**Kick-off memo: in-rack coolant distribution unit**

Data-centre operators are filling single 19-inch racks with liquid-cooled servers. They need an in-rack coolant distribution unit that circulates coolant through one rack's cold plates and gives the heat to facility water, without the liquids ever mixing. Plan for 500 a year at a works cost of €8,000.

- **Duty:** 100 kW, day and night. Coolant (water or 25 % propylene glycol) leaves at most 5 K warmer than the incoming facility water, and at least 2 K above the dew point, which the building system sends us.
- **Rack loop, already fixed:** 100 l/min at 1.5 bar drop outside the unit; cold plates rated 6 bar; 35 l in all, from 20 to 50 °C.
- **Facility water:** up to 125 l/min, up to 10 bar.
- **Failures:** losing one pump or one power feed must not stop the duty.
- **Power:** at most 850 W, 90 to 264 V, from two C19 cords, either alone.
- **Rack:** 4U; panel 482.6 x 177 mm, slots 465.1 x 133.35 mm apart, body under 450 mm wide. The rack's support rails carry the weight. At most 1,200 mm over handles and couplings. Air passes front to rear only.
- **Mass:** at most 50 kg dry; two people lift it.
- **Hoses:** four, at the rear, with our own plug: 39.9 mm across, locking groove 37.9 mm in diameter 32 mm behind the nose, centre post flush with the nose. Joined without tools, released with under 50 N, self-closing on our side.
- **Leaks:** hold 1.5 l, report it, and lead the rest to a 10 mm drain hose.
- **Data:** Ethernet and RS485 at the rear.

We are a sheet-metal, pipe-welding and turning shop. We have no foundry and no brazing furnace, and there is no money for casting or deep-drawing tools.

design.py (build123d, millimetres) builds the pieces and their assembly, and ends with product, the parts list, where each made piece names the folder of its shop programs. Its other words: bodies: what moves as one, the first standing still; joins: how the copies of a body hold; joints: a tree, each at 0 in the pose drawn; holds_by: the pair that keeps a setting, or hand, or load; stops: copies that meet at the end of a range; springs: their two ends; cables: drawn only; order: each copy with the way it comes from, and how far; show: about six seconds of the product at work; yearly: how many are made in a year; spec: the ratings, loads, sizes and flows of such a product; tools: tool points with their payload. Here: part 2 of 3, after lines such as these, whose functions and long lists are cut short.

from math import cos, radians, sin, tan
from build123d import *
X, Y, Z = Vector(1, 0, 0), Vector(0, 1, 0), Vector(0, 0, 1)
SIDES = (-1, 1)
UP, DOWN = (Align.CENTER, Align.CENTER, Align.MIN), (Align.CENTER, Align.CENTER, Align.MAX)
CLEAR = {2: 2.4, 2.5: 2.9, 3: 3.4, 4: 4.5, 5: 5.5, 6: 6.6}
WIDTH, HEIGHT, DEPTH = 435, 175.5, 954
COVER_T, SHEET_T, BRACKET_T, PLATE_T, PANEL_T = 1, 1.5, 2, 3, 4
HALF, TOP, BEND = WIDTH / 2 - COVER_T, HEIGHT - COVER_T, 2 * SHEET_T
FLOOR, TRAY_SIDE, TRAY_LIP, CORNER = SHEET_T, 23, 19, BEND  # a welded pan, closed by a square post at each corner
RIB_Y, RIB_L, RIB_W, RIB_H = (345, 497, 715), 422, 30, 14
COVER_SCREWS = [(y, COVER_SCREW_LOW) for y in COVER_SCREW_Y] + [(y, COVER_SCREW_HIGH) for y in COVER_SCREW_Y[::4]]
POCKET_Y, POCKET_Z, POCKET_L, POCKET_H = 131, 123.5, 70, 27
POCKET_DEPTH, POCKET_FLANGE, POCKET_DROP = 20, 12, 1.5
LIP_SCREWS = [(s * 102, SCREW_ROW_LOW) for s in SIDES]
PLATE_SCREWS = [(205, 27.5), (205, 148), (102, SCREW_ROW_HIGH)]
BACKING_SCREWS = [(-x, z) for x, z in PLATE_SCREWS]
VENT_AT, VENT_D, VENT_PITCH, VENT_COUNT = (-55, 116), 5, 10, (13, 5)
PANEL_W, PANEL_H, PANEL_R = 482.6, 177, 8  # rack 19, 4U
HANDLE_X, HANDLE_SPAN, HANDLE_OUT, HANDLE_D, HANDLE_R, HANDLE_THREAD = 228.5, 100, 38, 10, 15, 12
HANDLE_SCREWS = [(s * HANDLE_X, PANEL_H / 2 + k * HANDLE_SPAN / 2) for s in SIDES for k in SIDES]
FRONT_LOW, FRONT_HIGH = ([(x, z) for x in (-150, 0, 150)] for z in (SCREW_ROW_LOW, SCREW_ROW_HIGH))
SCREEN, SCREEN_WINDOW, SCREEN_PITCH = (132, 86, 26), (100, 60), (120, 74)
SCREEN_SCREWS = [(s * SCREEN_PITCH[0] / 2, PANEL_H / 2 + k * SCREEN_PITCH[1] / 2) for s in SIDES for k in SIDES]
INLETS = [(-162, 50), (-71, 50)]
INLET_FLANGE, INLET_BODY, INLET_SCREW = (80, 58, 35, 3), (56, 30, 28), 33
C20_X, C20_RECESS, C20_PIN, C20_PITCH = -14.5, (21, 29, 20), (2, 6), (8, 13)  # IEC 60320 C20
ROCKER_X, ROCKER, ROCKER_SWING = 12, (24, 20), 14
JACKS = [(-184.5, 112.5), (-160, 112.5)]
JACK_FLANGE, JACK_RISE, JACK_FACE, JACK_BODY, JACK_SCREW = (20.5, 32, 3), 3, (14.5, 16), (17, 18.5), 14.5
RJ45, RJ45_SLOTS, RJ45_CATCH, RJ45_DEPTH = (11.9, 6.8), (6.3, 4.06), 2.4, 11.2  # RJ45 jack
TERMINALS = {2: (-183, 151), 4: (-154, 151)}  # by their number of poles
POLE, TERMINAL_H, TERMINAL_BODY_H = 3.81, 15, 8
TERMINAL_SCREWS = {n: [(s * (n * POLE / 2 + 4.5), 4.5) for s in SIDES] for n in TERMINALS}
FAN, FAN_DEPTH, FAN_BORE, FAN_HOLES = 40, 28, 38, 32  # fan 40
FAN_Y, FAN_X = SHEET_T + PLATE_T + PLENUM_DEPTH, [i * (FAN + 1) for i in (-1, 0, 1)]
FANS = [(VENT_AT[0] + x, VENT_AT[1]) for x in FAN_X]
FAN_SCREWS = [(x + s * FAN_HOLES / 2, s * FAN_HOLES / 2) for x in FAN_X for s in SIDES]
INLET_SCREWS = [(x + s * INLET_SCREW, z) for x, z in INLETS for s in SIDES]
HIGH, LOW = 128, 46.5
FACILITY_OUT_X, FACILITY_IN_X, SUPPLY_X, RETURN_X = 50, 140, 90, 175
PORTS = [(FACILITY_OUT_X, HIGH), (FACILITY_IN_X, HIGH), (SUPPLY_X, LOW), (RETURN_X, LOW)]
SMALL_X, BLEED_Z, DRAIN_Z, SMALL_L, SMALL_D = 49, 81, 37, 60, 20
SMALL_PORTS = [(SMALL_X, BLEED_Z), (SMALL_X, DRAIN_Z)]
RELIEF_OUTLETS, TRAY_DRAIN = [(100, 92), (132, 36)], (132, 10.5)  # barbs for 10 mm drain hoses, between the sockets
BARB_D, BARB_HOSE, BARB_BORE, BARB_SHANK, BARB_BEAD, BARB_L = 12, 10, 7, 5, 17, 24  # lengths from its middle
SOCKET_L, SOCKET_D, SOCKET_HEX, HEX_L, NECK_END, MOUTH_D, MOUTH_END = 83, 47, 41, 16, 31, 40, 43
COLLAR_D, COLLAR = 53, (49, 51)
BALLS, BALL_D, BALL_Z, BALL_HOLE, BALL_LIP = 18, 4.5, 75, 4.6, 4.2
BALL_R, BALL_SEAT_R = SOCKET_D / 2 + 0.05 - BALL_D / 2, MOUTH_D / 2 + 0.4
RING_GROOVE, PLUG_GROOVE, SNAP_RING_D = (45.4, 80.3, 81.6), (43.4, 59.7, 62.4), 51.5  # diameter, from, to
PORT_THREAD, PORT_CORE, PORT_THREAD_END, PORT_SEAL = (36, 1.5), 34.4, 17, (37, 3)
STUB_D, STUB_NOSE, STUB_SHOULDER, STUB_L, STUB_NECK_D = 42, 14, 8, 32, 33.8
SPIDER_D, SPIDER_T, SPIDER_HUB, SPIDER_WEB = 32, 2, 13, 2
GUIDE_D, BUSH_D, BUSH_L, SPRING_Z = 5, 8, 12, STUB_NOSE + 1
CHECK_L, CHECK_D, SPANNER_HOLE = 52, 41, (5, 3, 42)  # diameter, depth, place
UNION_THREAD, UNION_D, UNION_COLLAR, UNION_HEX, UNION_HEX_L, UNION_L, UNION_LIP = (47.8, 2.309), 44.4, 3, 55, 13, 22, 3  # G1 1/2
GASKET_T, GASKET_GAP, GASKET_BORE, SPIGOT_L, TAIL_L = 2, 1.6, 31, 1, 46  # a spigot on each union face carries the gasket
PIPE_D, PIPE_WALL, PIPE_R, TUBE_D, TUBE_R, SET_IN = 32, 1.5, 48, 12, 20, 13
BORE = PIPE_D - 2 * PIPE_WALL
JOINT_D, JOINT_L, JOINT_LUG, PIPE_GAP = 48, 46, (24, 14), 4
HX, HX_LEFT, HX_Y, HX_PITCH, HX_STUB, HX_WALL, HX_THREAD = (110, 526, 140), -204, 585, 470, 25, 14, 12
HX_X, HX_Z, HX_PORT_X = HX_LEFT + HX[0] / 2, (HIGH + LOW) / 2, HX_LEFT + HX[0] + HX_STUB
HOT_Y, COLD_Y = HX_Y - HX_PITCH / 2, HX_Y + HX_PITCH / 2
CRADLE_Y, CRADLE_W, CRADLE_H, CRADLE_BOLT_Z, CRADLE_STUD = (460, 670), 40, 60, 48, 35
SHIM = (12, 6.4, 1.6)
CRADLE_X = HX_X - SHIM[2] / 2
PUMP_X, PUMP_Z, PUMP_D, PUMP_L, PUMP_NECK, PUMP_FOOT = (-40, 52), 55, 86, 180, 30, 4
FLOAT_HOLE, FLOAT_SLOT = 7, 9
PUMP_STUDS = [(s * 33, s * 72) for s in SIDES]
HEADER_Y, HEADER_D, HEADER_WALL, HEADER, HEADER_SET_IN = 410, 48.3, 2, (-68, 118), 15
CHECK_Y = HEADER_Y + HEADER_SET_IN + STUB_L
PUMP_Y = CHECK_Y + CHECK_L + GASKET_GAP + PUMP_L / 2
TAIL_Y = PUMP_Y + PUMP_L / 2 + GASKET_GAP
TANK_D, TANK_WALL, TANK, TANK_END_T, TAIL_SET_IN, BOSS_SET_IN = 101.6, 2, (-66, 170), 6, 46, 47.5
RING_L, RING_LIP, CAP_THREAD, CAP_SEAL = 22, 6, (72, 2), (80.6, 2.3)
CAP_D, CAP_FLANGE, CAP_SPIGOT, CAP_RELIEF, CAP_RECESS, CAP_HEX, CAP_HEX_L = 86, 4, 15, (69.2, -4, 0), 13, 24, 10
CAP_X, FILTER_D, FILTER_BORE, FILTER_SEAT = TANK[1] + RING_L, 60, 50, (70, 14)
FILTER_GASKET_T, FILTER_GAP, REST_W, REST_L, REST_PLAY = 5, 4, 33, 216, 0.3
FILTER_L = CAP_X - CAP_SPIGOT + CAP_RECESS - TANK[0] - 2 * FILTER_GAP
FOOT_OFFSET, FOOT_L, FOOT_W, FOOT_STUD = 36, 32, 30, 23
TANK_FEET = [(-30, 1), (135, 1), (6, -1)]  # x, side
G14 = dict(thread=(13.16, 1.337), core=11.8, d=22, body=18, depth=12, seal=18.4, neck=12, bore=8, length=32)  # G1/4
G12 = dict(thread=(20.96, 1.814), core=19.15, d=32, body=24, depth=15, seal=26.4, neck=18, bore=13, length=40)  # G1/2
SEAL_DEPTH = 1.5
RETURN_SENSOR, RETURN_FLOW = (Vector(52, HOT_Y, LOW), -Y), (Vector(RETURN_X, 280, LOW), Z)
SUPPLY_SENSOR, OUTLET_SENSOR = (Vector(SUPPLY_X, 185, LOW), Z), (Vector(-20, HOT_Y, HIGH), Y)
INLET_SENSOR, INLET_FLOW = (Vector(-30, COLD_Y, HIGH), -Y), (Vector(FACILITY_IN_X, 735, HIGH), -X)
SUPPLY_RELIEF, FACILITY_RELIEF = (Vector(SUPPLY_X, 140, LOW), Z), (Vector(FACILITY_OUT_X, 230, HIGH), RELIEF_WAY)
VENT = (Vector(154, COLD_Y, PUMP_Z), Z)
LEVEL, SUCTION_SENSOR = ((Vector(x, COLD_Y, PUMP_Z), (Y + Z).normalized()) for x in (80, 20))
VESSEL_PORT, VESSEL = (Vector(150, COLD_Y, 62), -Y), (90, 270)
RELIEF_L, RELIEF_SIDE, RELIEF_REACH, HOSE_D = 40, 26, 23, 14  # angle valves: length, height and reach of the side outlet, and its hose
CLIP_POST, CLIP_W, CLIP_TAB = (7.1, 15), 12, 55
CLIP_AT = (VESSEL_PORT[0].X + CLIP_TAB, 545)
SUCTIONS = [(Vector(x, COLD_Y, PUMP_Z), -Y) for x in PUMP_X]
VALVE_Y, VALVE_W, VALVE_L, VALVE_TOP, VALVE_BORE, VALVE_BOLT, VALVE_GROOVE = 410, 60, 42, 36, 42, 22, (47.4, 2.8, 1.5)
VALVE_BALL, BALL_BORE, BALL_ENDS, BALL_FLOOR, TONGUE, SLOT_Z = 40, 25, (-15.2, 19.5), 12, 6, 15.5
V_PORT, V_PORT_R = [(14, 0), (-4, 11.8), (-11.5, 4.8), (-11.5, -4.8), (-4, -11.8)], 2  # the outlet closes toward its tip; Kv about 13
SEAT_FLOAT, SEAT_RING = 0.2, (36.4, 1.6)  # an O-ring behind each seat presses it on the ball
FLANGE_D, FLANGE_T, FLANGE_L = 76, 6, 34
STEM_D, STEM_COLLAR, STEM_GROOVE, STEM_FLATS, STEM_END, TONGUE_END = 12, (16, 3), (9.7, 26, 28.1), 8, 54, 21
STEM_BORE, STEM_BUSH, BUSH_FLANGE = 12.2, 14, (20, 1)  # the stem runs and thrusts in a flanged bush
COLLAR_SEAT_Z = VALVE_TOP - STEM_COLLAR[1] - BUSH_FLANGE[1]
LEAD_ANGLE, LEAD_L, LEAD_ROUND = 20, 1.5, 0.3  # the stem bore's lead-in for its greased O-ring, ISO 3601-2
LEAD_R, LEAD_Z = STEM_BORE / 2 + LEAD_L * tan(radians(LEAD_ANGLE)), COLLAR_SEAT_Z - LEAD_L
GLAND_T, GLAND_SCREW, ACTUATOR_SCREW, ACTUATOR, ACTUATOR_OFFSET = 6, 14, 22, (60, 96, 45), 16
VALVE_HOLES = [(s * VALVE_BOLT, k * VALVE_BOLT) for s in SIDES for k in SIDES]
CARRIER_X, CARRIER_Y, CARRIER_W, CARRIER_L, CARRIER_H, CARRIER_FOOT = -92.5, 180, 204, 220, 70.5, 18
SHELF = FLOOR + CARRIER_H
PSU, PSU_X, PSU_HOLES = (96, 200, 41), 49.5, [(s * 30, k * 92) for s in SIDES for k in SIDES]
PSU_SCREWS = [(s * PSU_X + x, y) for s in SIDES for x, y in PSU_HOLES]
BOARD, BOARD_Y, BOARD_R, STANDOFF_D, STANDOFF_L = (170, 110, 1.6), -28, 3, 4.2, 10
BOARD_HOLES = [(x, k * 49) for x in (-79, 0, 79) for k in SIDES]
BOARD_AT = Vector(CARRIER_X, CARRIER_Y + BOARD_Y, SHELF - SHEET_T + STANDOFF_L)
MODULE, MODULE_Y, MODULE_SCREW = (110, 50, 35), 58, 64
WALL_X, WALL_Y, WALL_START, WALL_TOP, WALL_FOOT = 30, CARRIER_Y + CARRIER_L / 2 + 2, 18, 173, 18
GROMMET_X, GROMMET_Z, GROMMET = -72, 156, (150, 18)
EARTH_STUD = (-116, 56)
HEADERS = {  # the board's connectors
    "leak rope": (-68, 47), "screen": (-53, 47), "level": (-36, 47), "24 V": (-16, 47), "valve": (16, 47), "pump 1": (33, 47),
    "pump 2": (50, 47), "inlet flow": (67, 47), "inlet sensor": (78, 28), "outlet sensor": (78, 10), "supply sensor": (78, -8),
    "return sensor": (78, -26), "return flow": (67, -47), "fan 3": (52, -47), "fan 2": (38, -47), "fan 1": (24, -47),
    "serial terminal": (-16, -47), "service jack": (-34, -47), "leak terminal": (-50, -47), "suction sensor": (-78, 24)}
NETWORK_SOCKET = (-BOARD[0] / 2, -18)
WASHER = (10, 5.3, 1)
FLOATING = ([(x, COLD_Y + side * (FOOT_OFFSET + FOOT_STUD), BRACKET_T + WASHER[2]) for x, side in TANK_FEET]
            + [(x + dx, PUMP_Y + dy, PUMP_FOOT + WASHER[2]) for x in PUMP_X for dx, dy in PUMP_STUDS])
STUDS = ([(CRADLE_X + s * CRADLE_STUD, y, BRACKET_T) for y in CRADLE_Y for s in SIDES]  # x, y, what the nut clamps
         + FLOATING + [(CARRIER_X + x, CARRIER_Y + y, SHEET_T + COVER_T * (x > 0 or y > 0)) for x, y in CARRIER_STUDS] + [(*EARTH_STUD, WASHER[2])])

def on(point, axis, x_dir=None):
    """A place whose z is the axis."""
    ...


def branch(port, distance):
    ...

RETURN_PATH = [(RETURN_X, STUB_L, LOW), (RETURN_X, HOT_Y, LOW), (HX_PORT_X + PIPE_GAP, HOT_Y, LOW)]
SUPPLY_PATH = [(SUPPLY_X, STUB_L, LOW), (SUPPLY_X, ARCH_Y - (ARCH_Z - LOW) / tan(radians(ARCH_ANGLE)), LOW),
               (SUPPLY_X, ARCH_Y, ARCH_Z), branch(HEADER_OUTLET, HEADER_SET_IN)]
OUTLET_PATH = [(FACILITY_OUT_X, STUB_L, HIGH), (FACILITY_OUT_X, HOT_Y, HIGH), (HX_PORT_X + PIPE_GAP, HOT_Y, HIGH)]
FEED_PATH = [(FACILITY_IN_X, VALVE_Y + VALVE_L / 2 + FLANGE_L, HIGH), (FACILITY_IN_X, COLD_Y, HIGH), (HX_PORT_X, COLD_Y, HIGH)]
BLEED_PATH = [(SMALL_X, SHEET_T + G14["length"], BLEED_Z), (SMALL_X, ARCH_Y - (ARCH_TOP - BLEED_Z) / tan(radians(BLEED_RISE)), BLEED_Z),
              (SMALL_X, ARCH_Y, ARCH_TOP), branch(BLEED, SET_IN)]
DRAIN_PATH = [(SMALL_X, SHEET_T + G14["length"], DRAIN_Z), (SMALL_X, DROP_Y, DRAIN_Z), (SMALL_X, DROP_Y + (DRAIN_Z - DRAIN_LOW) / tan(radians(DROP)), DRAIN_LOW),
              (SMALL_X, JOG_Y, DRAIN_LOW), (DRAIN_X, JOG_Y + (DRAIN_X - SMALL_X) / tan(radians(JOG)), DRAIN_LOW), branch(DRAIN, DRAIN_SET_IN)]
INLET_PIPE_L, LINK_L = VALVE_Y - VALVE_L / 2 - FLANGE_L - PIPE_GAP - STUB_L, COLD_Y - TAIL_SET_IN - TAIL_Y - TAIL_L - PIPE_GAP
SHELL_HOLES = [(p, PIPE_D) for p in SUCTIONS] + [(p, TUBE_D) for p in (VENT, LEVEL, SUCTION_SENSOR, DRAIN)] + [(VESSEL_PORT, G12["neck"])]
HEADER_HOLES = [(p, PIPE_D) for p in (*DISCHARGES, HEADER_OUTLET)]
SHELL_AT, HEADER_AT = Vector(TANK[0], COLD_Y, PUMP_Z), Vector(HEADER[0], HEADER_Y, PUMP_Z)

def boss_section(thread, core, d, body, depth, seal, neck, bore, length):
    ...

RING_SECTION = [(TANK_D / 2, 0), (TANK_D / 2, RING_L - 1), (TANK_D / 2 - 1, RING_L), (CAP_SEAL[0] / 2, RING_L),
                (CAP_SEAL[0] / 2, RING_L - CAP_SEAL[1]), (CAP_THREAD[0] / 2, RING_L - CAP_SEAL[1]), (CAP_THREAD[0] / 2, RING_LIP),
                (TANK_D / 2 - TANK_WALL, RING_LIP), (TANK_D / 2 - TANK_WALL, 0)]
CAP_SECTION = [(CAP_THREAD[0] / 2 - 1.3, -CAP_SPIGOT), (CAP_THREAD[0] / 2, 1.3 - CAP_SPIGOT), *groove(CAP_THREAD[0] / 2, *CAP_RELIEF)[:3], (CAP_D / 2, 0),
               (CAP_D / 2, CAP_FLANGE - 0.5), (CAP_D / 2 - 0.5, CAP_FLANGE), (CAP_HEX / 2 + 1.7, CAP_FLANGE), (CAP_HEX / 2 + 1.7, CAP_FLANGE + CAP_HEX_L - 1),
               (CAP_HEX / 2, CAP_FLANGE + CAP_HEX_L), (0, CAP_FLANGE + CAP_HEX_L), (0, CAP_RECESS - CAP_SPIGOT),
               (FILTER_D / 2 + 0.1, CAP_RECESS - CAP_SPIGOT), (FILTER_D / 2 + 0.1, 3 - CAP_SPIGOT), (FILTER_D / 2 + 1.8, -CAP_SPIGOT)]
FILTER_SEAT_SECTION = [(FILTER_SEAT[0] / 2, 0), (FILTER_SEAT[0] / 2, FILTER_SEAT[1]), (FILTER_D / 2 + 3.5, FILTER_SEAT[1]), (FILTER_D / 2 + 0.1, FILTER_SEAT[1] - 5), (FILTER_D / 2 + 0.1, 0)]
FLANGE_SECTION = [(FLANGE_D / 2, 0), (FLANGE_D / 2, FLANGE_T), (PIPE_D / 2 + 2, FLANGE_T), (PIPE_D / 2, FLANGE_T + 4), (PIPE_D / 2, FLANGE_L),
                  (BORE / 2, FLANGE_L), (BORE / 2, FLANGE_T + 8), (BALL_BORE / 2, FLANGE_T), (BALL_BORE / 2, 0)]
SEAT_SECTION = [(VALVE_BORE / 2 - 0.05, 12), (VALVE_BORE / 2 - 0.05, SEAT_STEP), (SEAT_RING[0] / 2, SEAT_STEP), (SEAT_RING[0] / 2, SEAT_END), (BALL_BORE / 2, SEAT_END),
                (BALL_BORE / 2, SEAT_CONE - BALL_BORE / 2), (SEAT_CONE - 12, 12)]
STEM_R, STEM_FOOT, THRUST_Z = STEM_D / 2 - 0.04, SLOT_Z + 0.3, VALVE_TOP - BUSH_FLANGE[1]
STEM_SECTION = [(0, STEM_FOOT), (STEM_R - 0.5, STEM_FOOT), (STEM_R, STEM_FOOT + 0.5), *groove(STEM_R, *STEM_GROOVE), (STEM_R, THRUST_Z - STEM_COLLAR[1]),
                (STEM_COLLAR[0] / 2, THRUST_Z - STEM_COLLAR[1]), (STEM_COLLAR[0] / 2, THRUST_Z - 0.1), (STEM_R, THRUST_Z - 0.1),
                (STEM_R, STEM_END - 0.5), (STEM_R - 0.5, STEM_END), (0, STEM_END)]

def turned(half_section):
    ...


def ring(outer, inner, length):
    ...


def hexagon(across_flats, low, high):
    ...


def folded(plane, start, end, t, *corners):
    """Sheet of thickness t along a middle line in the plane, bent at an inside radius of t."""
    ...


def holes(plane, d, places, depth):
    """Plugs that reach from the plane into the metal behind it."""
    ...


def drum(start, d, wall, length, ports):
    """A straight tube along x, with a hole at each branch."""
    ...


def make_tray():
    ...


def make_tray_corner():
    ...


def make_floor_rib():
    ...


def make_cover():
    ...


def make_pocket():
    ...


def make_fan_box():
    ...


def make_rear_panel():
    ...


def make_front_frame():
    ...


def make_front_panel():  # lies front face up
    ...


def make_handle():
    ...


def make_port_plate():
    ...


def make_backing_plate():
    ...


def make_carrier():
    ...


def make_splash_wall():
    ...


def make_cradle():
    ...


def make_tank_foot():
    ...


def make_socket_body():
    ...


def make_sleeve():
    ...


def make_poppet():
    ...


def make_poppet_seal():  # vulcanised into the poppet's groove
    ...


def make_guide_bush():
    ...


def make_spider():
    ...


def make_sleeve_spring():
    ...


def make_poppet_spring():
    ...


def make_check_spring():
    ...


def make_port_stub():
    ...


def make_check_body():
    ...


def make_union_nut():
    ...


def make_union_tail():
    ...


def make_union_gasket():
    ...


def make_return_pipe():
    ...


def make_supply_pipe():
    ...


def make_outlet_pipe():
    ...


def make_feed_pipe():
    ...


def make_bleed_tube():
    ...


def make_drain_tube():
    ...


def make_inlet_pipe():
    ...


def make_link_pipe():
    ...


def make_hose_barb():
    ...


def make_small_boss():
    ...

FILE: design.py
def make_large_boss():
    return turned(boss_section(**G12))


def make_header():
    return drum(HEADER_AT, HEADER_D, HEADER_WALL, HEADER[1] - HEADER[0], HEADER_HOLES)


def make_header_end():
    with BuildPart() as disc:
        Cylinder(HEADER_D / 2, PLATE_T, align=UP)
    return disc.part

def make_tank_shell():
    return drum(SHELL_AT, TANK_D, TANK_WALL, TANK[1] - TANK[0], SHELL_HOLES)


def make_tank_end():
    with BuildPart() as disc:
        Cylinder(TANK_D / 2, TANK_END_T, align=UP)
        with Locations((0, LOW - PUMP_Z)):
            Hole(PIPE_D / 2 + 0.1)
    return disc.part


def make_tank_ring():
    return turned(RING_SECTION)


def make_filter_seat():
    return turned(FILTER_SEAT_SECTION)


def make_filter_rest():  # about the tank's axis: the element slides on its two edges into the seat
    m, y = SHEET_T / 2, (REST_W - SHEET_T) / 2
    base = m - BEND - ((TANK_D / 2 - TANK_WALL - BEND) ** 2 - (REST_W / 2 - BEND) ** 2) ** 0.5
    edge = -((FILTER_D / 2 + REST_PLAY) ** 2 - (y - m) ** 2) ** 0.5
    return folded(Plane.YZ, -REST_L, 0, SHEET_T, (-y, edge), (-y, base), (y, base), (y, edge))


def make_filter_gasket():
    return ring(FILTER_D, FILTER_BORE, FILTER_GASKET_T)


def make_filter_cap():
    with BuildPart() as cap:
        add(turned(CAP_SECTION))
        with BuildSketch(Plane.XY.offset(CAP_FLANGE)):
            Circle(CAP_HEX)
            RegularPolygon(CAP_HEX / 2, 6, major_radius=False, rotation=30, mode=Mode.SUBTRACT)
        extrude(amount=CAP_HEX_L, mode=Mode.SUBTRACT)
    return cap.part


# Control valve
def make_valve_body():
    d, width, depth = VALVE_GROOVE
    with BuildPart() as body:
        with Locations((0, 0, -VALVE_W / 2)):
            Box(VALVE_W, VALVE_L, VALVE_W / 2 + VALVE_TOP, align=UP)
        with BuildSketch(Plane.XZ):
            Circle(VALVE_BORE / 2)
            with Locations(*VALVE_HOLES):
                Circle(CLEAR[6] / 2)
        extrude(amount=VALVE_L, both=True, mode=Mode.SUBTRACT)
        with Locations(*[on((0, s * VALVE_L / 2, 0), -s * Y) for s in SIDES]):
            add(ring(d + width, d - width, depth), mode=Mode.SUBTRACT)
        with Locations((0, 0, VALVE_TOP)):
            CounterBoreHole(STEM_BORE / 2, BUSH_FLANGE[0] / 2 + 0.2, VALVE_TOP - COLLAR_SEAT_Z, VALVE_TOP)
            with GridLocations(0, 2 * GLAND_SCREW, 1, 2):
                Hole(2, 8)
        with Locations((0, 0, LEAD_Z)):
            Cone(STEM_BORE / 2, LEAD_R, LEAD_L, align=UP, mode=Mode.SUBTRACT)
        fillet(body.faces().filter_by(GeomType.CONE).edges().filter_by(GeomType.CIRCLE), LEAD_ROUND)
    return body.part


def make_valve_ball():
    with BuildPart() as ball:
        Sphere(VALVE_BALL / 2, rotation=(90, 0, 0))
        with Locations((0, sum(BALL_ENDS) / 2)):
            Box(VALVE_BALL, BALL_ENDS[1] - BALL_ENDS[0], VALVE_BALL, mode=Mode.INTERSECT)
        with BuildSketch(Plane.XZ.offset(-BALL_FLOOR)):
            Circle(BALL_BORE / 2)
        extrude(amount=VALVE_BALL, mode=Mode.SUBTRACT)
        with BuildSketch(Plane.XZ) as port:
            Polygon(*V_PORT, align=None)
            fillet(port.vertices(), V_PORT_R)
        extrude(amount=-VALVE_BALL, mode=Mode.SUBTRACT)
        with Locations((0, 0, SLOT_Z)):
            Box(VALVE_BALL, TONGUE + 0.1, VALVE_BALL, align=UP, mode=Mode.SUBTRACT)
    return ball.part


def make_valve_seat():
    return turned(SEAT_SECTION)


def make_valve_stem():
    with BuildPart() as stem:
        add(turned(STEM_SECTION))
        for width, z, align in [(TONGUE, TONGUE_END, DOWN), (STEM_FLATS, VALVE_TOP + GLAND_T + 1, UP)]:
            with Locations(*[(0, s * (width + STEM_D) / 2, z) for s in SIDES]):
                Box(2 * STEM_D, STEM_D, STEM_D, align=align, mode=Mode.SUBTRACT)
    return stem.part


def make_valve_flange():
    with BuildPart() as flange:
        add(turned(FLANGE_SECTION))
        with Locations(*VALVE_HOLES):
            Hole(CLEAR[6] / 2)
    return flange.part


def make_gland_plate():
    with BuildPart() as plate:
        with BuildSketch():
            RectangleRounded(VALVE_W, VALVE_L - 1, 3)
            Circle(STEM_BUSH / 2, mode=Mode.SUBTRACT)
            with GridLocations(2 * ACTUATOR_SCREW, 0, 2, 1):
                Circle(2, mode=Mode.SUBTRACT)
        extrude(amount=GLAND_T)
        with Locations((0, 0, GLAND_T)), GridLocations(0, 2 * GLAND_SCREW, 1, 2):
            CounterSinkHole(CLEAR[4] / 2, 1.12 * 4, counter_sink_angle=90)
    return plate.part


def make_control_board():
    with BuildPart() as board:
        with BuildSketch():
            RectangleRounded(*BOARD[:2], BOARD_R)
            with Locations(*BOARD_HOLES):
                Circle(1.6, mode=Mode.SUBTRACT)
            with Locations((NETWORK_SOCKET[0] + 10.65, NETWORK_SOCKET[1])), GridLocations(0, 11.43, 1, 2):  # pegs of the RJ45 socket
                Circle(3.25 / 2, mode=Mode.SUBTRACT)
        extrude(amount=BOARD[2])
    return board.part


# Bought parts
def shank(d, length):
    return [(0, -length), (0.38 * d, -length), (d / 2, 0.12 * d - length)]


def make_pan_screw(d, length):
    head, height = {3: (5.6, 2.4), 4: (8, 3.1), 5: (9.5, 3.7)}[d]
    with BuildPart() as screw:
        add(turned([*shank(d, length), (d / 2, 0), (head / 2, 0), (head / 2, height), (0, height)]))
        fillet(screw.edges().sort_by(Axis.Z)[-1], 0.55 * height)
        with Locations((0, 0, height)), PolarLocations(0, 2, angular_range=180):
            Box(0.5 * head, 0.12 * head, height, mode=Mode.SUBTRACT)
    return screw.part


def make_sunk_screw(d, length):
    with BuildPart() as screw:
        add(turned([*shank(d, length), (d / 2, -0.62 * d), (1.12 * d, 0), (0, 0)]))
        add(hexagon(0.6 * d, -0.4 * d, 0), mode=Mode.SUBTRACT)
    return screw.part


def make_cap_screw(d, length):
    head = 1.5 * d + 1
    with BuildPart() as screw:
        add(turned([*shank(d, length), (d / 2, 0), (head / 2, 0), (head / 2, d), (0, d)]))
        add(hexagon(0.8 * d, d / 2, d), mode=Mode.SUBTRACT)
    return screw.part


def make_nut(d):  # with a nylon insert
    across_flats, height, insert = {3: (5.5, 2.4, 4), 5: (8, 4.7, 6.2), 6: (10, 5.2, 7)}[d]
    with BuildPart() as nut:
        add(hexagon(across_flats, 0, height))
        Cylinder(0.47 * across_flats, insert, align=UP)
        Hole(d / 2)
    return nut.part


def make_stud(length):
    return turned([(0, 0), (2.5, 0), (2.5, length - 0.6), (1.9, length), (0, length)])


def make_retaining_ring():
    with BuildPart() as clip:
        add(ring(SNAP_RING_D, RING_GROOVE[0], 1.2))
        with Locations((0, -SOCKET_D / 2)):
            Box(3, 10, 4, mode=Mode.SUBTRACT)
    return clip.part


def make_o_ring(bore, cord):
    return Torus((bore + cord) / 2, cord / 2)


def make_exchanger():
    with BuildPart() as block:
        with BuildSketch(Plane.YZ):
            RectangleRounded(HX[1], HX[2], 22)
        extrude(amount=HX[0] / 2, both=True)
        with BuildSketch(Plane.YZ), GridLocations(0, HIGH - LOW, 1, 2):
            SlotCenterToCenter(HX_PITCH, PIPE_D)
        extrude(amount=HX[0] / 2 - HX_WALL, both=True, mode=Mode.SUBTRACT)
        with Locations(Plane.YZ), GridLocations(HX_PITCH, HIGH - LOW, 2, 2):
            add(Pos(0, 0, HX[0] / 2) * ring(PIPE_D, BORE, HX_STUB))
            Cylinder(BORE / 2, HX[0], align=UP, mode=Mode.SUBTRACT)
        with Locations(*[on((s * HX[0] / 2, y - HX_Y, CRADLE_BOLT_Z - HX_Z), s * X) for y in CRADLE_Y for s in SIDES]):
            Hole(3, HX_THREAD)
    return block.part


def make_pump():
    neck, can = UNION_THREAD[0] / 2, PUMP_L / 2 - PUMP_NECK
    outside = [(neck, -PUMP_L / 2), (neck, -can), (PUMP_D / 2 - 6, -can), (PUMP_D / 2, 6 - can)]
    with BuildPart() as pump:
        add(Rot(90, 0, 0) * turned([*outside, *[(r, -z) for r, z in outside[::-1]], (BORE / 2, PUMP_L / 2), (BORE / 2, -PUMP_L / 2)]))
        with Locations((0, 0, FLOOR - PUMP_Z)):
            Box(82, 160, PUMP_FOOT, align=UP)
            Box(40, 100, 20, align=UP)
        add(holes(Plane.XY.offset(FLOOR + PUMP_FOOT - PUMP_Z), FLOAT_HOLE, PUMP_STUDS, PUMP_FOOT), mode=Mode.SUBTRACT)
        Box(36, 50, PUMP_D / 2 + 12, align=UP)
        Cylinder(BORE / 2, PUMP_L, rotation=(90, 0, 0), mode=Mode.SUBTRACT)
    return pump.part


def make_filter():
    with BuildPart() as cage:
        add(ring(FILTER_D, FILTER_BORE, FILTER_L))
        with PolarLocations(FILTER_D / 2, 6), Locations((0, 0, FILTER_L / 2)):
            Box(18, 22, FILTER_L - 30, mode=Mode.SUBTRACT)
    return cage.part


def fitting(size, d, length, probe=0):
    """A sensor, vent or valve: male thread, hexagon, round body, and a probe that reaches into the liquid."""
    r, tip = size["thread"][0] / 2, 1 - SEAL_DEPTH - size["depth"] + 1.5
    with BuildPart() as piece:
        add(turned([(0, tip), (r, tip), (r, 0), (size["d"] / 2 - 1, 0), (size["d"] / 2 - 1, 10), (d / 2, 10), (d / 2, length - 5), (5, length - 3), (5, length), (0, length)]))
        add(hexagon(size["d"], 0, 8))
        if probe:
            Cylinder(2.5, probe, align=DOWN)
    return piece.part


def make_relief_valve():  # its side outlet swivels, and is turned toward the rear panel
    with BuildPart() as valve:
        add(fitting(G14, 20, RELIEF_L))
        with Locations(on((0, 0, RELIEF_SIDE), X)):
            add(ring(BARB_HOSE, BARB_BORE, RELIEF_REACH))
    return valve.part


def make_vessel():
    with BuildPart() as vessel:
        with Locations((0, 0, 10)):
            Cylinder(VESSEL[0] / 2, VESSEL[1] - 10, align=UP)
        fillet(vessel.edges().filter_by(GeomType.CIRCLE), 15)
        add(fitting(G12, 20, 20))
    return vessel.part


def make_pipe_joint():
    with BuildPart() as joint:
        Cylinder(JOINT_D / 2, JOINT_L)
        Box(JOINT_D / 2 + JOINT_LUG[1], JOINT_LUG[0], JOINT_L - 10, align=(Align.MIN, Align.CENTER, Align.CENTER))
        Hole(PIPE_D / 2)
    return joint.part


def make_stem_bush():
    with BuildPart() as bush:
        add(ring(STEM_BUSH, STEM_D, BUSH_FLANGE[1] + GLAND_T))
        add(ring(BUSH_FLANGE[0], STEM_D, BUSH_FLANGE[1]))
    return bush.part


def make_grommet():
    with BuildPart() as grommet:
        with BuildSketch():
            SlotOverall(GROMMET[0] + 2, GROMMET[1] + 2)
            SlotOverall(GROMMET[0] - 4, GROMMET[1] - 4, mode=Mode.SUBTRACT)
        extrude(amount=2, both=True)
        with BuildSketch():
            SlotOverall(GROMMET[0] + 4, GROMMET[1] + 4)
            SlotOverall(*GROMMET, mode=Mode.SUBTRACT)
        extrude(amount=COVER_T / 2, both=True, mode=Mode.SUBTRACT)
    return grommet.part


def make_vessel_clip():  # about the vessel's axis
    r = VESSEL_PORT[0].Z - CLIP_POST[1]
    with BuildPart() as clip:
        with BuildSketch(Plane.XZ):
            Circle(r)
            with Locations((0, -r)):
                Rectangle(CLIP_TAB + CLIP_W / 2, 2, align=Align.MIN)
            Circle(VESSEL[0] / 2, mode=Mode.SUBTRACT)
        extrude(amount=CLIP_W / 2, both=True)
        with Locations((CLIP_TAB, 0)):
            Hole(5.3 / 2)
    return clip.part


def make_small_socket():
    r, mouth = SMALL_D / 2, SMALL_L + SHEET_T
    with BuildPart() as socket:
        add(turned([(0, -11), (G14["thread"][0] / 2, -11), (G14["thread"][0] / 2, 0), (r + 0.5, 0), (r + 0.5, SHEET_T), (r - 1.5, SHEET_T), (r - 1.5, mouth - 0.5),
                    (r - 2, mouth), (r - 3.5, mouth), (r - 3.5, mouth - 12), (3.3, mouth - 12), (3.3, mouth - 5), (0, mouth - 5)]))
        add(hexagon(19, SHEET_T, 10))
    return socket.part


def make_small_sleeve():
    r, mouth = SMALL_D / 2, SMALL_L + SHEET_T
    return turned([(r - 0.5, mouth - 29), (r, mouth - 28), (r, mouth - 27), (r - 0.5, mouth - 26), (r - 0.5, mouth - 6), (r, mouth - 5), (r, mouth - 1), (r - 0.5, mouth - 0.5),
                   (r - 1.4, mouth - 0.5), (r - 1.4, mouth - 29)])


def make_actuator():
    with BuildPart() as housing:
        with BuildSketch(), Locations((0, ACTUATOR_OFFSET)):
            RectangleRounded(*ACTUATOR[:2], 8)
        extrude(amount=ACTUATOR[2])
        Hole(10.1, 16)
        with GridLocations(2 * ACTUATOR_SCREW, 0, 2, 1):
            Hole(CLEAR[4] / 2)
    return housing.part


def make_actuator_hub():
    with BuildPart() as hub:
        with Locations((0, 0, 1)):
            Cylinder(10, 15, align=UP)
        with BuildSketch():
            Circle(STEM_D / 2)
            Rectangle(STEM_D, STEM_FLATS + 0.05, mode=Mode.INTERSECT)
        extrude(amount=13, mode=Mode.SUBTRACT)
    return hub.part


C20_PINS = [(C20_X + C20_PITCH[0] / 2, s * C20_PITCH[1] / 2) for s in SIDES] + [(C20_X - C20_PITCH[0] / 2, 0)]  # line, neutral, earth
PIN_BACK = -INLET_BODY[2] - 6


def make_inlet():
    tip, shoulder, height, t = INLET_FLANGE
    with BuildPart() as inlet:
        with BuildSketch() as outline:
            Polygon((tip / 2 + 1, 0), (shoulder / 2 + 1, height / 2), (-shoulder / 2 - 1, height / 2), (-tip / 2 - 1, 0), (-shoulder / 2 - 1, -height / 2), (shoulder / 2 + 1, -height / 2), align=None)
            fillet(outline.vertices(), 5)
        extrude(amount=t)
        chamfer(inlet.edges().group_by(Axis.Z)[-1], 0.6)
        Box(INLET_BODY[0], INLET_BODY[1] + 2, INLET_BODY[2], align=DOWN)
        with BuildSketch(Plane.XY.offset(t)), Locations((C20_X, 0)):
            RectangleRounded(*C20_RECESS[:2], 2.5)
        extrude(amount=-C20_RECESS[2], mode=Mode.SUBTRACT)
        with Locations((ROCKER_X, 0, t)):
            Box(ROCKER[0] + 1.6, ROCKER[1] + 0.4, 9, align=DOWN, mode=Mode.SUBTRACT)
        with Locations(*C20_PINS):
            Box(*C20_PIN, 3 * INLET_BODY[2], mode=Mode.SUBTRACT)
        with Locations(*[(s * INLET_SCREW, 0, t) for s in SIDES]):
            CounterSinkHole(CLEAR[3] / 2, 1.12 * 3, counter_sink_angle=90)
    return inlet.part


def make_inlet_pin(length):
    with BuildPart() as pin:
        with Locations((0, 0, PIN_BACK)):
            Box(*C20_PIN, INLET_FLANGE[3] - C20_RECESS[2] + length - PIN_BACK, align=UP)
        chamfer(pin.edges().group_by(Axis.Z)[-1], 0.4)
    return pin.part


def make_rocker():
    x = ROCKER[0] / 2
    with BuildPart() as rocker:
        with BuildSketch(Plane.XZ):
            with BuildLine():
                Polyline((-x, 6.5), (-x, -1), (0, -6), (x, -3), (x, 3.5))
                ThreePointArc((x, 3.5), (0, 3.8), (-x, 6.5))
            make_face()
        extrude(amount=ROCKER[1] / 2, both=True)
    return rocker.part

def make_jack_holder():
    with BuildPart() as holder:
        with BuildSketch(), Locations((0, JACK_RISE)):
            RectangleRounded(*JACK_FLANGE[:2], 1)
        extrude(amount=JACK_FLANGE[2])
        Box(*JACK_BODY, 12, align=DOWN)
        Box(*JACK_FACE, 30, mode=Mode.SUBTRACT)
        with Locations((0, JACK_SCREW, JACK_FLANGE[2])):
            CounterSinkHole(CLEAR[2.5] / 2, 1.12 * 2.5, counter_sink_angle=90)
    return holder.part


def make_jack():
    with BuildPart() as jack:
        Box(*JACK_FACE, 32, align=DOWN)
        for width, drop, start in [(RJ45[0], 0, 0), (RJ45_SLOTS[0], 1.6, 0), (RJ45_SLOTS[1], 3.2, 0), (RJ45_SLOTS[0], 3.2, RJ45_CATCH)]:
            with Locations((0, 1 - drop / 2, -start)):
                Box(width, RJ45[1] + drop, RJ45_DEPTH - start, align=DOWN, mode=Mode.SUBTRACT)
    return jack.part

def make_terminal(poles):
    """A feed-through header with its plug, which two screws in its ears lock."""
    width = poles * POLE
    with BuildPart() as terminal:
        Box(width + 15, TERMINAL_H, 4, align=UP)
        with Locations((0, -2)):
            Box(width + 2, TERMINAL_BODY_H, 12, align=DOWN)
            Box(width + 10.5, 6, 12, align=UP)
            Box(width + 1, 9, 17, align=UP)
        with Locations((0, -3, 17)), GridLocations(POLE, 0, poles, 1):
            Box(2.6, 3.4, 6, align=DOWN, mode=Mode.SUBTRACT)
        with Locations(on((0, 2.5, 13), Y, X)), GridLocations(POLE, 0, poles, 1):
            Hole(1.3, 1.5)
        with Locations((0, -2, 12)), GridLocations(width + 6, 0, 2, 1):
            Hole(1.7, 2)
        with Locations(*[(x, y, 4) for x, y in TERMINAL_SCREWS[poles]]):
            CounterSinkHole(CLEAR[2] / 2, 1.12 * 2, counter_sink_angle=90)
    return terminal.part


def make_fan():
    with BuildPart() as fan:
        with BuildSketch():
            RectangleRounded(FAN, FAN, 2)
            Circle(FAN_BORE / 2, mode=Mode.SUBTRACT)
            Circle(9)
            with GridLocations(FAN_HOLES, FAN_HOLES, 2, 2):
                Circle(3.5 / 2, mode=Mode.SUBTRACT)
        extrude(amount=FAN_DEPTH)
        with PolarLocations(13.8, 5), Locations((0, 0, FAN_DEPTH / 2)):
            Box(11.4, 1.2, 16, rotation=(25, 0, 0))
    return fan.part


def make_supply():
    with BuildPart() as supply:
        Box(*PSU, align=DOWN)
        with Locations((0, 0, -PSU[2] / 2)):
            Box(50, PSU[1] + 20, 14)
        with Locations(*PSU_HOLES):
            Hole(2, 6)
    return supply.part


def make_redundancy_module():
    with BuildPart() as module:
        Box(*MODULE, align=UP)
        Box(2 * MODULE_SCREW + 12, 20, 3, align=UP)
        with GridLocations(2 * MODULE_SCREW, 0, 2, 1):
            Hole(CLEAR[5] / 2)
    return module.part


def make_touchscreen():
    with BuildPart() as screen:
        Box(*SCREEN, align=DOWN)
        Box(SCREEN_WINDOW[0] - 1, SCREEN_WINDOW[1] - 1, PANEL_T - 0.5, align=UP)
        with GridLocations(*SCREEN_PITCH, 2, 2):
            Hole(1.5, 8)
    return screen.part


# Places
def rear(x, z, out=0):
    return on((x, -out, z), -Y, X)


def front(x, z, out=0):
    return on((x, DEPTH + out, z), Y, -X)


def mouth(port, size=G14, set_in=SET_IN):
    return on(branch(port, set_in + size["length"]), port[1], Y if port[1].X else X)


def lift(places, z):
    return [place * Pos(0, 0, z) for place in places]


SOCKETS = [rear(x, z) for x, z in PORTS]
CHECKS = [on((x, CHECK_Y, PUMP_Z), Y, X) for x in PUMP_X]
VALVES = SOCKETS + CHECKS
TAILS = [on((x, TAIL_Y, PUMP_Z), Y, X) for x in PUMP_X]
UNIONS = lift(CHECKS, CHECK_L) + [place * Rot(180, 0, 0) for place in TAILS]  # z points to the pump
SENSORS = [*map(mouth, (RETURN_SENSOR, SUPPLY_SENSOR, OUTLET_SENSOR, INLET_SENSOR)), mouth(SUCTION_SENSOR, G14, BOSS_SET_IN)]
FLOW_SENSORS, RELIEFS = [mouth(p) for p in (RETURN_FLOW, INLET_FLOW)], [on(mouth(p).position, p[1], -Y) for p in (SUPPLY_RELIEF, FACILITY_RELIEF)]
VENT_PLACE, LEVEL_PLACE = (mouth(p, G14, BOSS_SET_IN) for p in (VENT, LEVEL))
VESSEL_PLACE = mouth(VESSEL_PORT, G12, TAIL_SET_IN)
SMALL_SOCKETS = [rear(x, z, -SHEET_T) for x, z in SMALL_PORTS]
SMALL_BOSSES = [*SENSORS, *FLOW_SENSORS, VENT_PLACE, LEVEL_PLACE, *RELIEFS, *SMALL_SOCKETS]
PIPE_JOINTS = [*[on((HX_PORT_X + PIPE_GAP / 2, HOT_Y, z), X, lug) for z, lug in [(LOW, Z), (HIGH, -Y)]],
               on((FACILITY_IN_X, STUB_L + INLET_PIPE_L + PIPE_GAP / 2, HIGH), Y, Z), *[on((x, TAIL_Y + TAIL_L + PIPE_GAP / 2, PUMP_Z), Y, Z) for x in PUMP_X]]
ON_PLENUM = rear(*VENT_AT, -SHEET_T - PLATE_T)
CONTROL = on((FACILITY_IN_X, VALVE_Y, HIGH), -X, Z)
CONTROL_ENDS = [CONTROL * on((0, 0, 0), s * Y, X) for s in SIDES]
ON_GLAND = CONTROL * Pos(0, 0, VALVE_TOP + GLAND_T)
ON_SHELF = Pos(CARRIER_X, CARRIER_Y, SHELF)
SENSOR_L = 45

if __name__ == "__main__":
    def copies(piece, places):
        return [place * piece for place in places]

    assembly = Compound(children=[
        Location() * make_tray(),  # Tray-1
        *copies(make_tray_corner(), [Pos(s * (HALF - CORNER / 2), DEPTH / 2 + k * (DEPTH / 2 - SHEET_T - CORNER / 2)) for s in SIDES for k in SIDES]),  # Tray corner
        *copies(make_floor_rib(), [Pos(0, y, FLOOR) for y in RIB_Y]),  # Floor rib
        Location() * make_cover(),  # Cover-1
        Location() * make_rear_panel(),  # Rear panel-1
        Location((0, DEPTH, 0), 180) * make_front_frame(),  # Front frame-1
        front(0, 0) * make_front_panel(),  # Front panel-1
        *copies(make_handle(), [Pos(s * HANDLE_X, DEPTH + PANEL_T, PANEL_H / 2) for s in SIDES]),  # Handle
        *copies(make_pocket(), [on((s * HALF, POCKET_Y, POCKET_Z - POCKET_DROP), s * X, Y) for s in SIDES]),  # Pocket
        rear(0, 0, -SHEET_T - PLATE_T) * make_port_plate(),  # Port plate-1
        rear(0, 0, -SHEET_T - PLATE_T) * make_backing_plate(),  # Backing plate-1
        Pos(CARRIER_X, CARRIER_Y, FLOOR) * make_carrier(),  # Carrier-1
        Location() * make_splash_wall(),  # Splash wall-1
        rear(GROMMET_X, GROMMET_Z, COVER_T / 2 - WALL_Y) * make_grommet(),  # Grommet-1
        *copies(make_cradle(), [Pos(CRADLE_X, y, FLOOR) for y in CRADLE_Y]),  # Cradle
        *copies(make_pan_screw(3, 6), [on((s * WIDTH / 2, y, z), s * X) for s in SIDES for y, z in COVER_SCREWS]),  # Cover screw
        *copies(make_pan_screw(4, 8), [rear(x, z) for x, z in BACKING_SCREWS + PLATE_SCREWS + LIP_SCREWS]),  # Rear screw
        *copies(make_sunk_screw(4, 10), [front(x, z, PANEL_T) for x, z in FRONT_LOW + FRONT_HIGH]),  # Front screw
        *copies(make_sunk_screw(5, 12), [rear(x, z, -DEPTH) for x, z in HANDLE_SCREWS]),  # Handle screw
        *copies(make_stud(15), [Pos(x, y) for x, y, _ in STUDS]),  # Tray stud
        *copies(make_nut(5), [Pos(x, y, FLOOR + grip) for x, y, grip in STUDS]),  # Stud nut
        *copies(ring(*WASHER), [Pos(x, y, FLOOR + grip - WASHER[2]) for x, y, grip in FLOATING]),  # Foot washer
        Pos(*EARTH_STUD, FLOOR) * ring(*WASHER),  # Earth washer-1

        *copies(make_socket_body(), SOCKETS),  # Socket body
        *copies(make_sleeve(), SOCKETS),  # Sleeve
        *copies(make_sleeve_spring(), lift(SOCKETS, COLLAR[1])),  # Sleeve spring
        *copies(make_retaining_ring(), lift(SOCKETS, RING_GROOVE[1])),  # Retaining ring
        *copies(Sphere(BALL_D / 2), [place * ball for place in lift(SOCKETS, BALL_Z) for ball in PolarLocations(BALL_R, BALLS)]),  # Lock ball
        *copies(make_o_ring(39.5, 2), lift(SOCKETS, (PLUG_GROOVE[1] + PLUG_GROOVE[2]) / 2)),  # Plug O-ring
        *copies(make_poppet(), VALVES),  # Poppet
        *copies(make_poppet_seal(), VALVES),  # Poppet seal
        *copies(make_guide_bush(), VALVES),  # Guide bush
        *copies(make_poppet_spring(), lift(SOCKETS, SPRING_Z)),  # Poppet spring
        *copies(make_spider(), lift(VALVES, STUB_NOSE - SPIDER_T)),  # Spider
        *copies(make_port_stub(), VALVES),  # Port stub
        *copies(make_o_ring(33, 2), lift(VALVES, PORT_SEAL[1] / 2)),  # Stub O-ring
        *copies(make_small_socket(), SMALL_SOCKETS),  # Small socket
        *copies(make_small_sleeve(), SMALL_SOCKETS),  # Small sleeve

        Pos(HX_X, HX_Y, HX_Z) * make_exchanger(),  # Heat exchanger-1
        *copies(make_cap_screw(6, 12), [on((CRADLE_X + s * ((HX[0] + SHIM[2]) / 2 + BRACKET_T), y, CRADLE_BOLT_Z), s * X) for s in SIDES for y in CRADLE_Y]),  # Cradle screw
        *copies(ring(*SHIM), [on((HX_LEFT, y, CRADLE_BOLT_Z), -X) for y in CRADLE_Y]),  # Cradle shim
        Pos(RETURN_PATH[0]) * make_return_pipe(),  # Return pipe-1
        Pos(SUPPLY_PATH[0]) * make_supply_pipe(),  # Supply pipe-1
        Pos(OUTLET_PATH[0]) * make_outlet_pipe(),  # Outlet pipe-1
        Pos(FEED_PATH[0]) * make_feed_pipe(),  # Feed pipe-1
        Pos(BLEED_PATH[0]) * make_bleed_tube(),  # Bleed tube-1
        Pos(DRAIN_PATH[0]) * make_drain_tube(),  # Drain tube-1
        on((FACILITY_IN_X, STUB_L, HIGH), Y) * make_inlet_pipe(),  # Inlet pipe-1
        *copies(make_link_pipe(), [on(branch(port, TAIL_SET_IN), -Y) for port in SUCTIONS]),  # Link pipe
        *copies(make_pipe_joint(), PIPE_JOINTS),  # Pipe joint
        *copies(make_hose_barb(), [rear(x, z, -BEND) for x, z in (*RELIEF_OUTLETS, TRAY_DRAIN)]),  # Hose barb
        Pos(HEADER_AT) * make_header(),  # Header-1
        *copies(make_header_end(), [on((x, HEADER_Y, PUMP_Z), s * X) for x, s in zip(HEADER, SIDES)]),  # Header end
        Pos(SHELL_AT) * make_tank_shell(),  # Tank shell-1
        on(SHELL_AT, -X, -Y) * make_tank_end(),  # Tank end-1
        on((TANK[1], COLD_Y, PUMP_Z), X) * make_tank_ring(),  # Tank ring-1
        *copies(make_tank_foot(), [Location((x, COLD_Y + s * FOOT_OFFSET, FLOOR), 90 - 90 * s) for x, s in TANK_FEET]),  # Tank foot
        on(SHELL_AT, X) * make_filter_seat(),  # Filter seat-1
        Pos(TANK[1] - 4, COLD_Y, PUMP_Z) * make_filter_rest(),  # Filter rest-1
        on(SHELL_AT + X * FILTER_GAP, X) * make_filter(),  # Filter-1
        *copies(make_filter_gasket(), [on(SHELL_AT + X * (x + (FILTER_GAP - FILTER_GASKET_T) / 2), X) for x in (0, FILTER_GAP + FILTER_L)]),  # Filter gasket
        on((CAP_X, COLD_Y, PUMP_Z), X) * make_filter_cap(),  # Filter cap-1
        on((CAP_X - CAP_SEAL[1] / 2, COLD_Y, PUMP_Z), X) * make_o_ring(74, 3),  # Cap O-ring-1
        *copies(make_small_boss(), SMALL_BOSSES),  # Small boss
        *copies(make_o_ring(13, 2), lift(SMALL_BOSSES, -SEAL_DEPTH / 2)),  # Small O-ring
        VESSEL_PLACE * make_large_boss(),  # Large boss-1
        VESSEL_PLACE * Pos(0, 0, -SEAL_DEPTH / 2) * make_o_ring(21, 2),  # Large O-ring-1
        *copies(fitting(G14, 20, SENSOR_L, probe=38), SENSORS),  # Line sensor
        *copies(fitting(G14, 24, SENSOR_L, probe=38), FLOW_SENSORS),  # Flow sensor
        LEVEL_PLACE * fitting(G14, 18, SENSOR_L, probe=36),  # Level sensor-1
        VENT_PLACE * fitting(G14, 24, 35),  # Air vent-1
        RELIEFS[0] * make_relief_valve(),  # Relief valve-1
        RELIEFS[1] * make_relief_valve(),  # Facility relief valve-1
        VESSEL_PLACE * make_vessel(),  # Expansion vessel-1
        Pos(VESSEL_PORT[0].X, CLIP_AT[1], VESSEL_PORT[0].Z) * make_vessel_clip(),  # Vessel clip-1
        Pos(*CLIP_AT) * ring(CLIP_POST[0], 5, CLIP_POST[1]),  # Clip post-1
        Pos(*CLIP_AT, CLIP_POST[1] + 2) * make_pan_screw(5, 10),  # Clip screw-1

        *copies(make_pump(), [Pos(x, PUMP_Y, PUMP_Z) for x in PUMP_X]),  # Pump
        *copies(make_check_body(), CHECKS),  # Check body
        *copies(make_check_spring(), lift(CHECKS, SPRING_Z)),  # Check spring
        *copies(make_union_tail(), TAILS),  # Union tail
        *copies(make_union_nut(), lift(UNIONS, -UNION_COLLAR - UNION_LIP)),  # Union nut
        *copies(make_union_gasket(), lift(UNIONS, (GASKET_GAP - GASKET_T) / 2)),  # Union gasket

        CONTROL * make_valve_body(),  # Valve body-1
        CONTROL * make_valve_ball(),  # Valve ball-1
        CONTROL * make_valve_stem(),  # Valve stem-1

        CONTROL * Pos(0, 0, (STEM_GROOVE[1] + STEM_GROOVE[2]) / 2) * make_o_ring(9.5, 1.5),  # Stem O-ring-1
        *copies(make_valve_seat(), CONTROL_ENDS),  # Valve seat
        *copies(make_o_ring(36, 2), lift(CONTROL_ENDS, (VALVE_L - SEAT_RING[1]) / 2)),  # Seat O-ring
        *copies(make_o_ring(44, 2), lift(CONTROL_ENDS, (VALVE_L - VALVE_GROOVE[2]) / 2)),  # Valve O-ring
        *copies(make_valve_flange(), lift(CONTROL_ENDS, VALVE_L / 2)),  # Valve flange
        *copies(make_cap_screw(6, 65), [CONTROL_ENDS[0] * Pos(u, v, VALVE_L / 2 + FLANGE_T) for u, v in VALVE_HOLES]),  # Valve bolt
        *copies(make_nut(6), [CONTROL_ENDS[1] * Pos(u, v, VALVE_L / 2 + FLANGE_T) for u, v in VALVE_HOLES]),  # Valve nut
        CONTROL * Pos(0, 0, VALVE_TOP) * make_gland_plate(),  # Gland plate-1
        CONTROL * Pos(0, 0, THRUST_Z) * make_stem_bush(),  # Stem bush-1
        *copies(make_sunk_screw(4, 12), [ON_GLAND * Pos(0, s * GLAND_SCREW) for s in SIDES]),  # Gland screw
        ON_GLAND * make_actuator(),  # Actuator-1
        ON_GLAND * make_actuator_hub(),  # Actuator hub-1
        *copies(make_cap_screw(4, 50), [ON_GLAND * Pos(s * ACTUATOR_SCREW, 0, ACTUATOR[2]) for s in SIDES]),  # Actuator screw

        *copies(make_inlet(), [rear(x, z) for x, z in INLETS]),  # Mains inlet
        *copies(make_inlet_pin(15), [rear(x + u, z + v) for x, z in INLETS for u, v in C20_PINS[:2]]),  # Inlet pin
        *copies(make_inlet_pin(18), [rear(x + C20_PINS[2][0], z) for x, z in INLETS]),  # Earth pin
        *copies(make_rocker(), [rear(x + ROCKER_X, z) for x, z in INLETS]),  # Rocker
        *copies(make_sunk_screw(3, 10), [rear(x, z, INLET_FLANGE[3]) for x, z in INLET_SCREWS]),  # Inlet screw
        *copies(make_jack_holder(), [rear(x, z) for x, z in JACKS]),  # Jack holder
        *copies(make_jack(), [rear(x, z, JACK_FLANGE[2]) for x, z in JACKS]),  # Jack
        *copies(make_sunk_screw(2.5, 6), [rear(x, z + JACK_SCREW, JACK_FLANGE[2]) for x, z in JACKS]),  # Jack screw
        rear(*TERMINALS[2]) * make_terminal(2),  # Leak terminal-1
        rear(*TERMINALS[4]) * make_terminal(4),  # Serial terminal-1
        *copies(make_sunk_screw(2, 6), [rear(x + u, z + v, 4) for n, (x, z) in TERMINALS.items() for u, v in TERMINAL_SCREWS[n]]),  # Terminal screw
        ON_PLENUM * make_fan_box(),  # Fan box-1
        *copies(make_fan(), [on((x, FAN_Y, z), Y, X) for x, z in FANS]),  # Fan
        *copies(make_pan_screw(3, 35), [on((VENT_AT[0] + x, FAN_Y + FAN_DEPTH, VENT_AT[1] + z), Y) for x, z in FAN_SCREWS]),  # Fan screw
        *copies(make_supply(), [ON_SHELF * Pos(s * PSU_X, 0, -SHEET_T) for s in SIDES]),  # Power supply
        *copies(make_pan_screw(4, 6), [ON_SHELF * Pos(x, y) for x, y in PSU_SCREWS]),  # Supply screw
        ON_SHELF * Pos(0, MODULE_Y) * make_redundancy_module(),  # Redundancy module-1
        *copies(make_stud(12), [ON_SHELF * Pos(s * MODULE_SCREW, MODULE_Y, -SHEET_T) for s in SIDES]),  # Module stud
        *copies(make_nut(5), [ON_SHELF * Pos(s * MODULE_SCREW, MODULE_Y, 3) for s in SIDES]),  # Module nut
        Pos(BOARD_AT) * make_control_board(),  # Control board-1
        *copies(ring(STANDOFF_D, 3, STANDOFF_L), [Pos(BOARD_AT + (x, y, -STANDOFF_L)) for x, y in BOARD_HOLES]),  # Standoff
        *copies(make_pan_screw(3, 6), [Pos(BOARD_AT + (x, y, BOARD[2])) for x, y in BOARD_HOLES]),  # Board screw
        front(0, PANEL_H / 2) * make_touchscreen(),  # Touchscreen-1
        *copies(make_sunk_screw(3, 10), [front(x, z, PANEL_T) for x, z in SCREEN_SCREWS]),  # Screen screw
    ])


def names(piece, *numbers):
    return [f"{piece}-{n}" for n in numbers]


def every(piece, count):
    return names(piece, *range(1, count + 1))


def put(copies, way=None, travel=30, **more):
    step = {"put": [copies] if isinstance(copies, str) else copies, **more}
    return step if way is None else {**step, "from": way, "travel": travel}


def group(name, way, travel, *steps, **more):
    return [{"group": name, "steps": list(steps)}, put("@" + name, way, travel, **more)]


def thread(male, size, start, end):
    return {"male": male, "d": size[0], "pitch": size[1], "from": (0, 0, start) if isinstance(start, (int, float)) else start,
            "to": (0, 0, end) if isinstance(end, (int, float)) else end}


def made(material, finish, *pieces):
    return {name: {"folder": name.lower().replace(" ", "_"), "material": material, "finish": finish} for name in pieces}


def bought(name, finish, grams, material="stainless steel 316", **more):
    return {"bought": name, "finish": finish, "grams": grams, "material": material, **more}


def wire(d, finish, *corners):
    """A cable along straight runs, rounded at their corners."""
    points, through = [Vector(p) for p in corners], []
    for a, b in zip(points, points[1:]):
        way, lead = (b - a).normalized(), min(8, (b - a).length / 3)
        through += [["frame", a + way * lead * (a is not points[0]), way], ["frame", b - way * lead * (b is not points[-1]), way]]
    return {"d": d, "finish": finish, "through": through}


def lead(header, end, way, d=4, level=166, aside=0):
    """A multi-core lead from the board to a part's gland, which looks along the way; aside is how far beside it the lead comes down."""
    start, near = BOARD_AT + (*HEADERS[header], BOARD[2]), end + way * 12
    drop = near + X * aside
    if end.X < WALL_X and end.Y < WALL_Y:
        run = [(start.X, start.Y, level), (start.X, near.Y, level)]
    else:
        run = [(start.X, start.Y, GROMMET_Z), *through_wall(), (drop.X, WALL_Y + 24, level)]
    return wire(d, "black rubber", start, *run, (drop.X, drop.Y, level), *[drop] * (aside != 0), *[near] * (way != Z), end)


def through_wall(slots=iter(range(-66, 67, 6))):
    """The next free way through the grommet, from the dry side to the wet."""
    x = GROMMET_X + next(slots)
    return [(x, WALL_Y - 14, GROMMET_Z), (x, WALL_Y + 14, GROMMET_Z)]
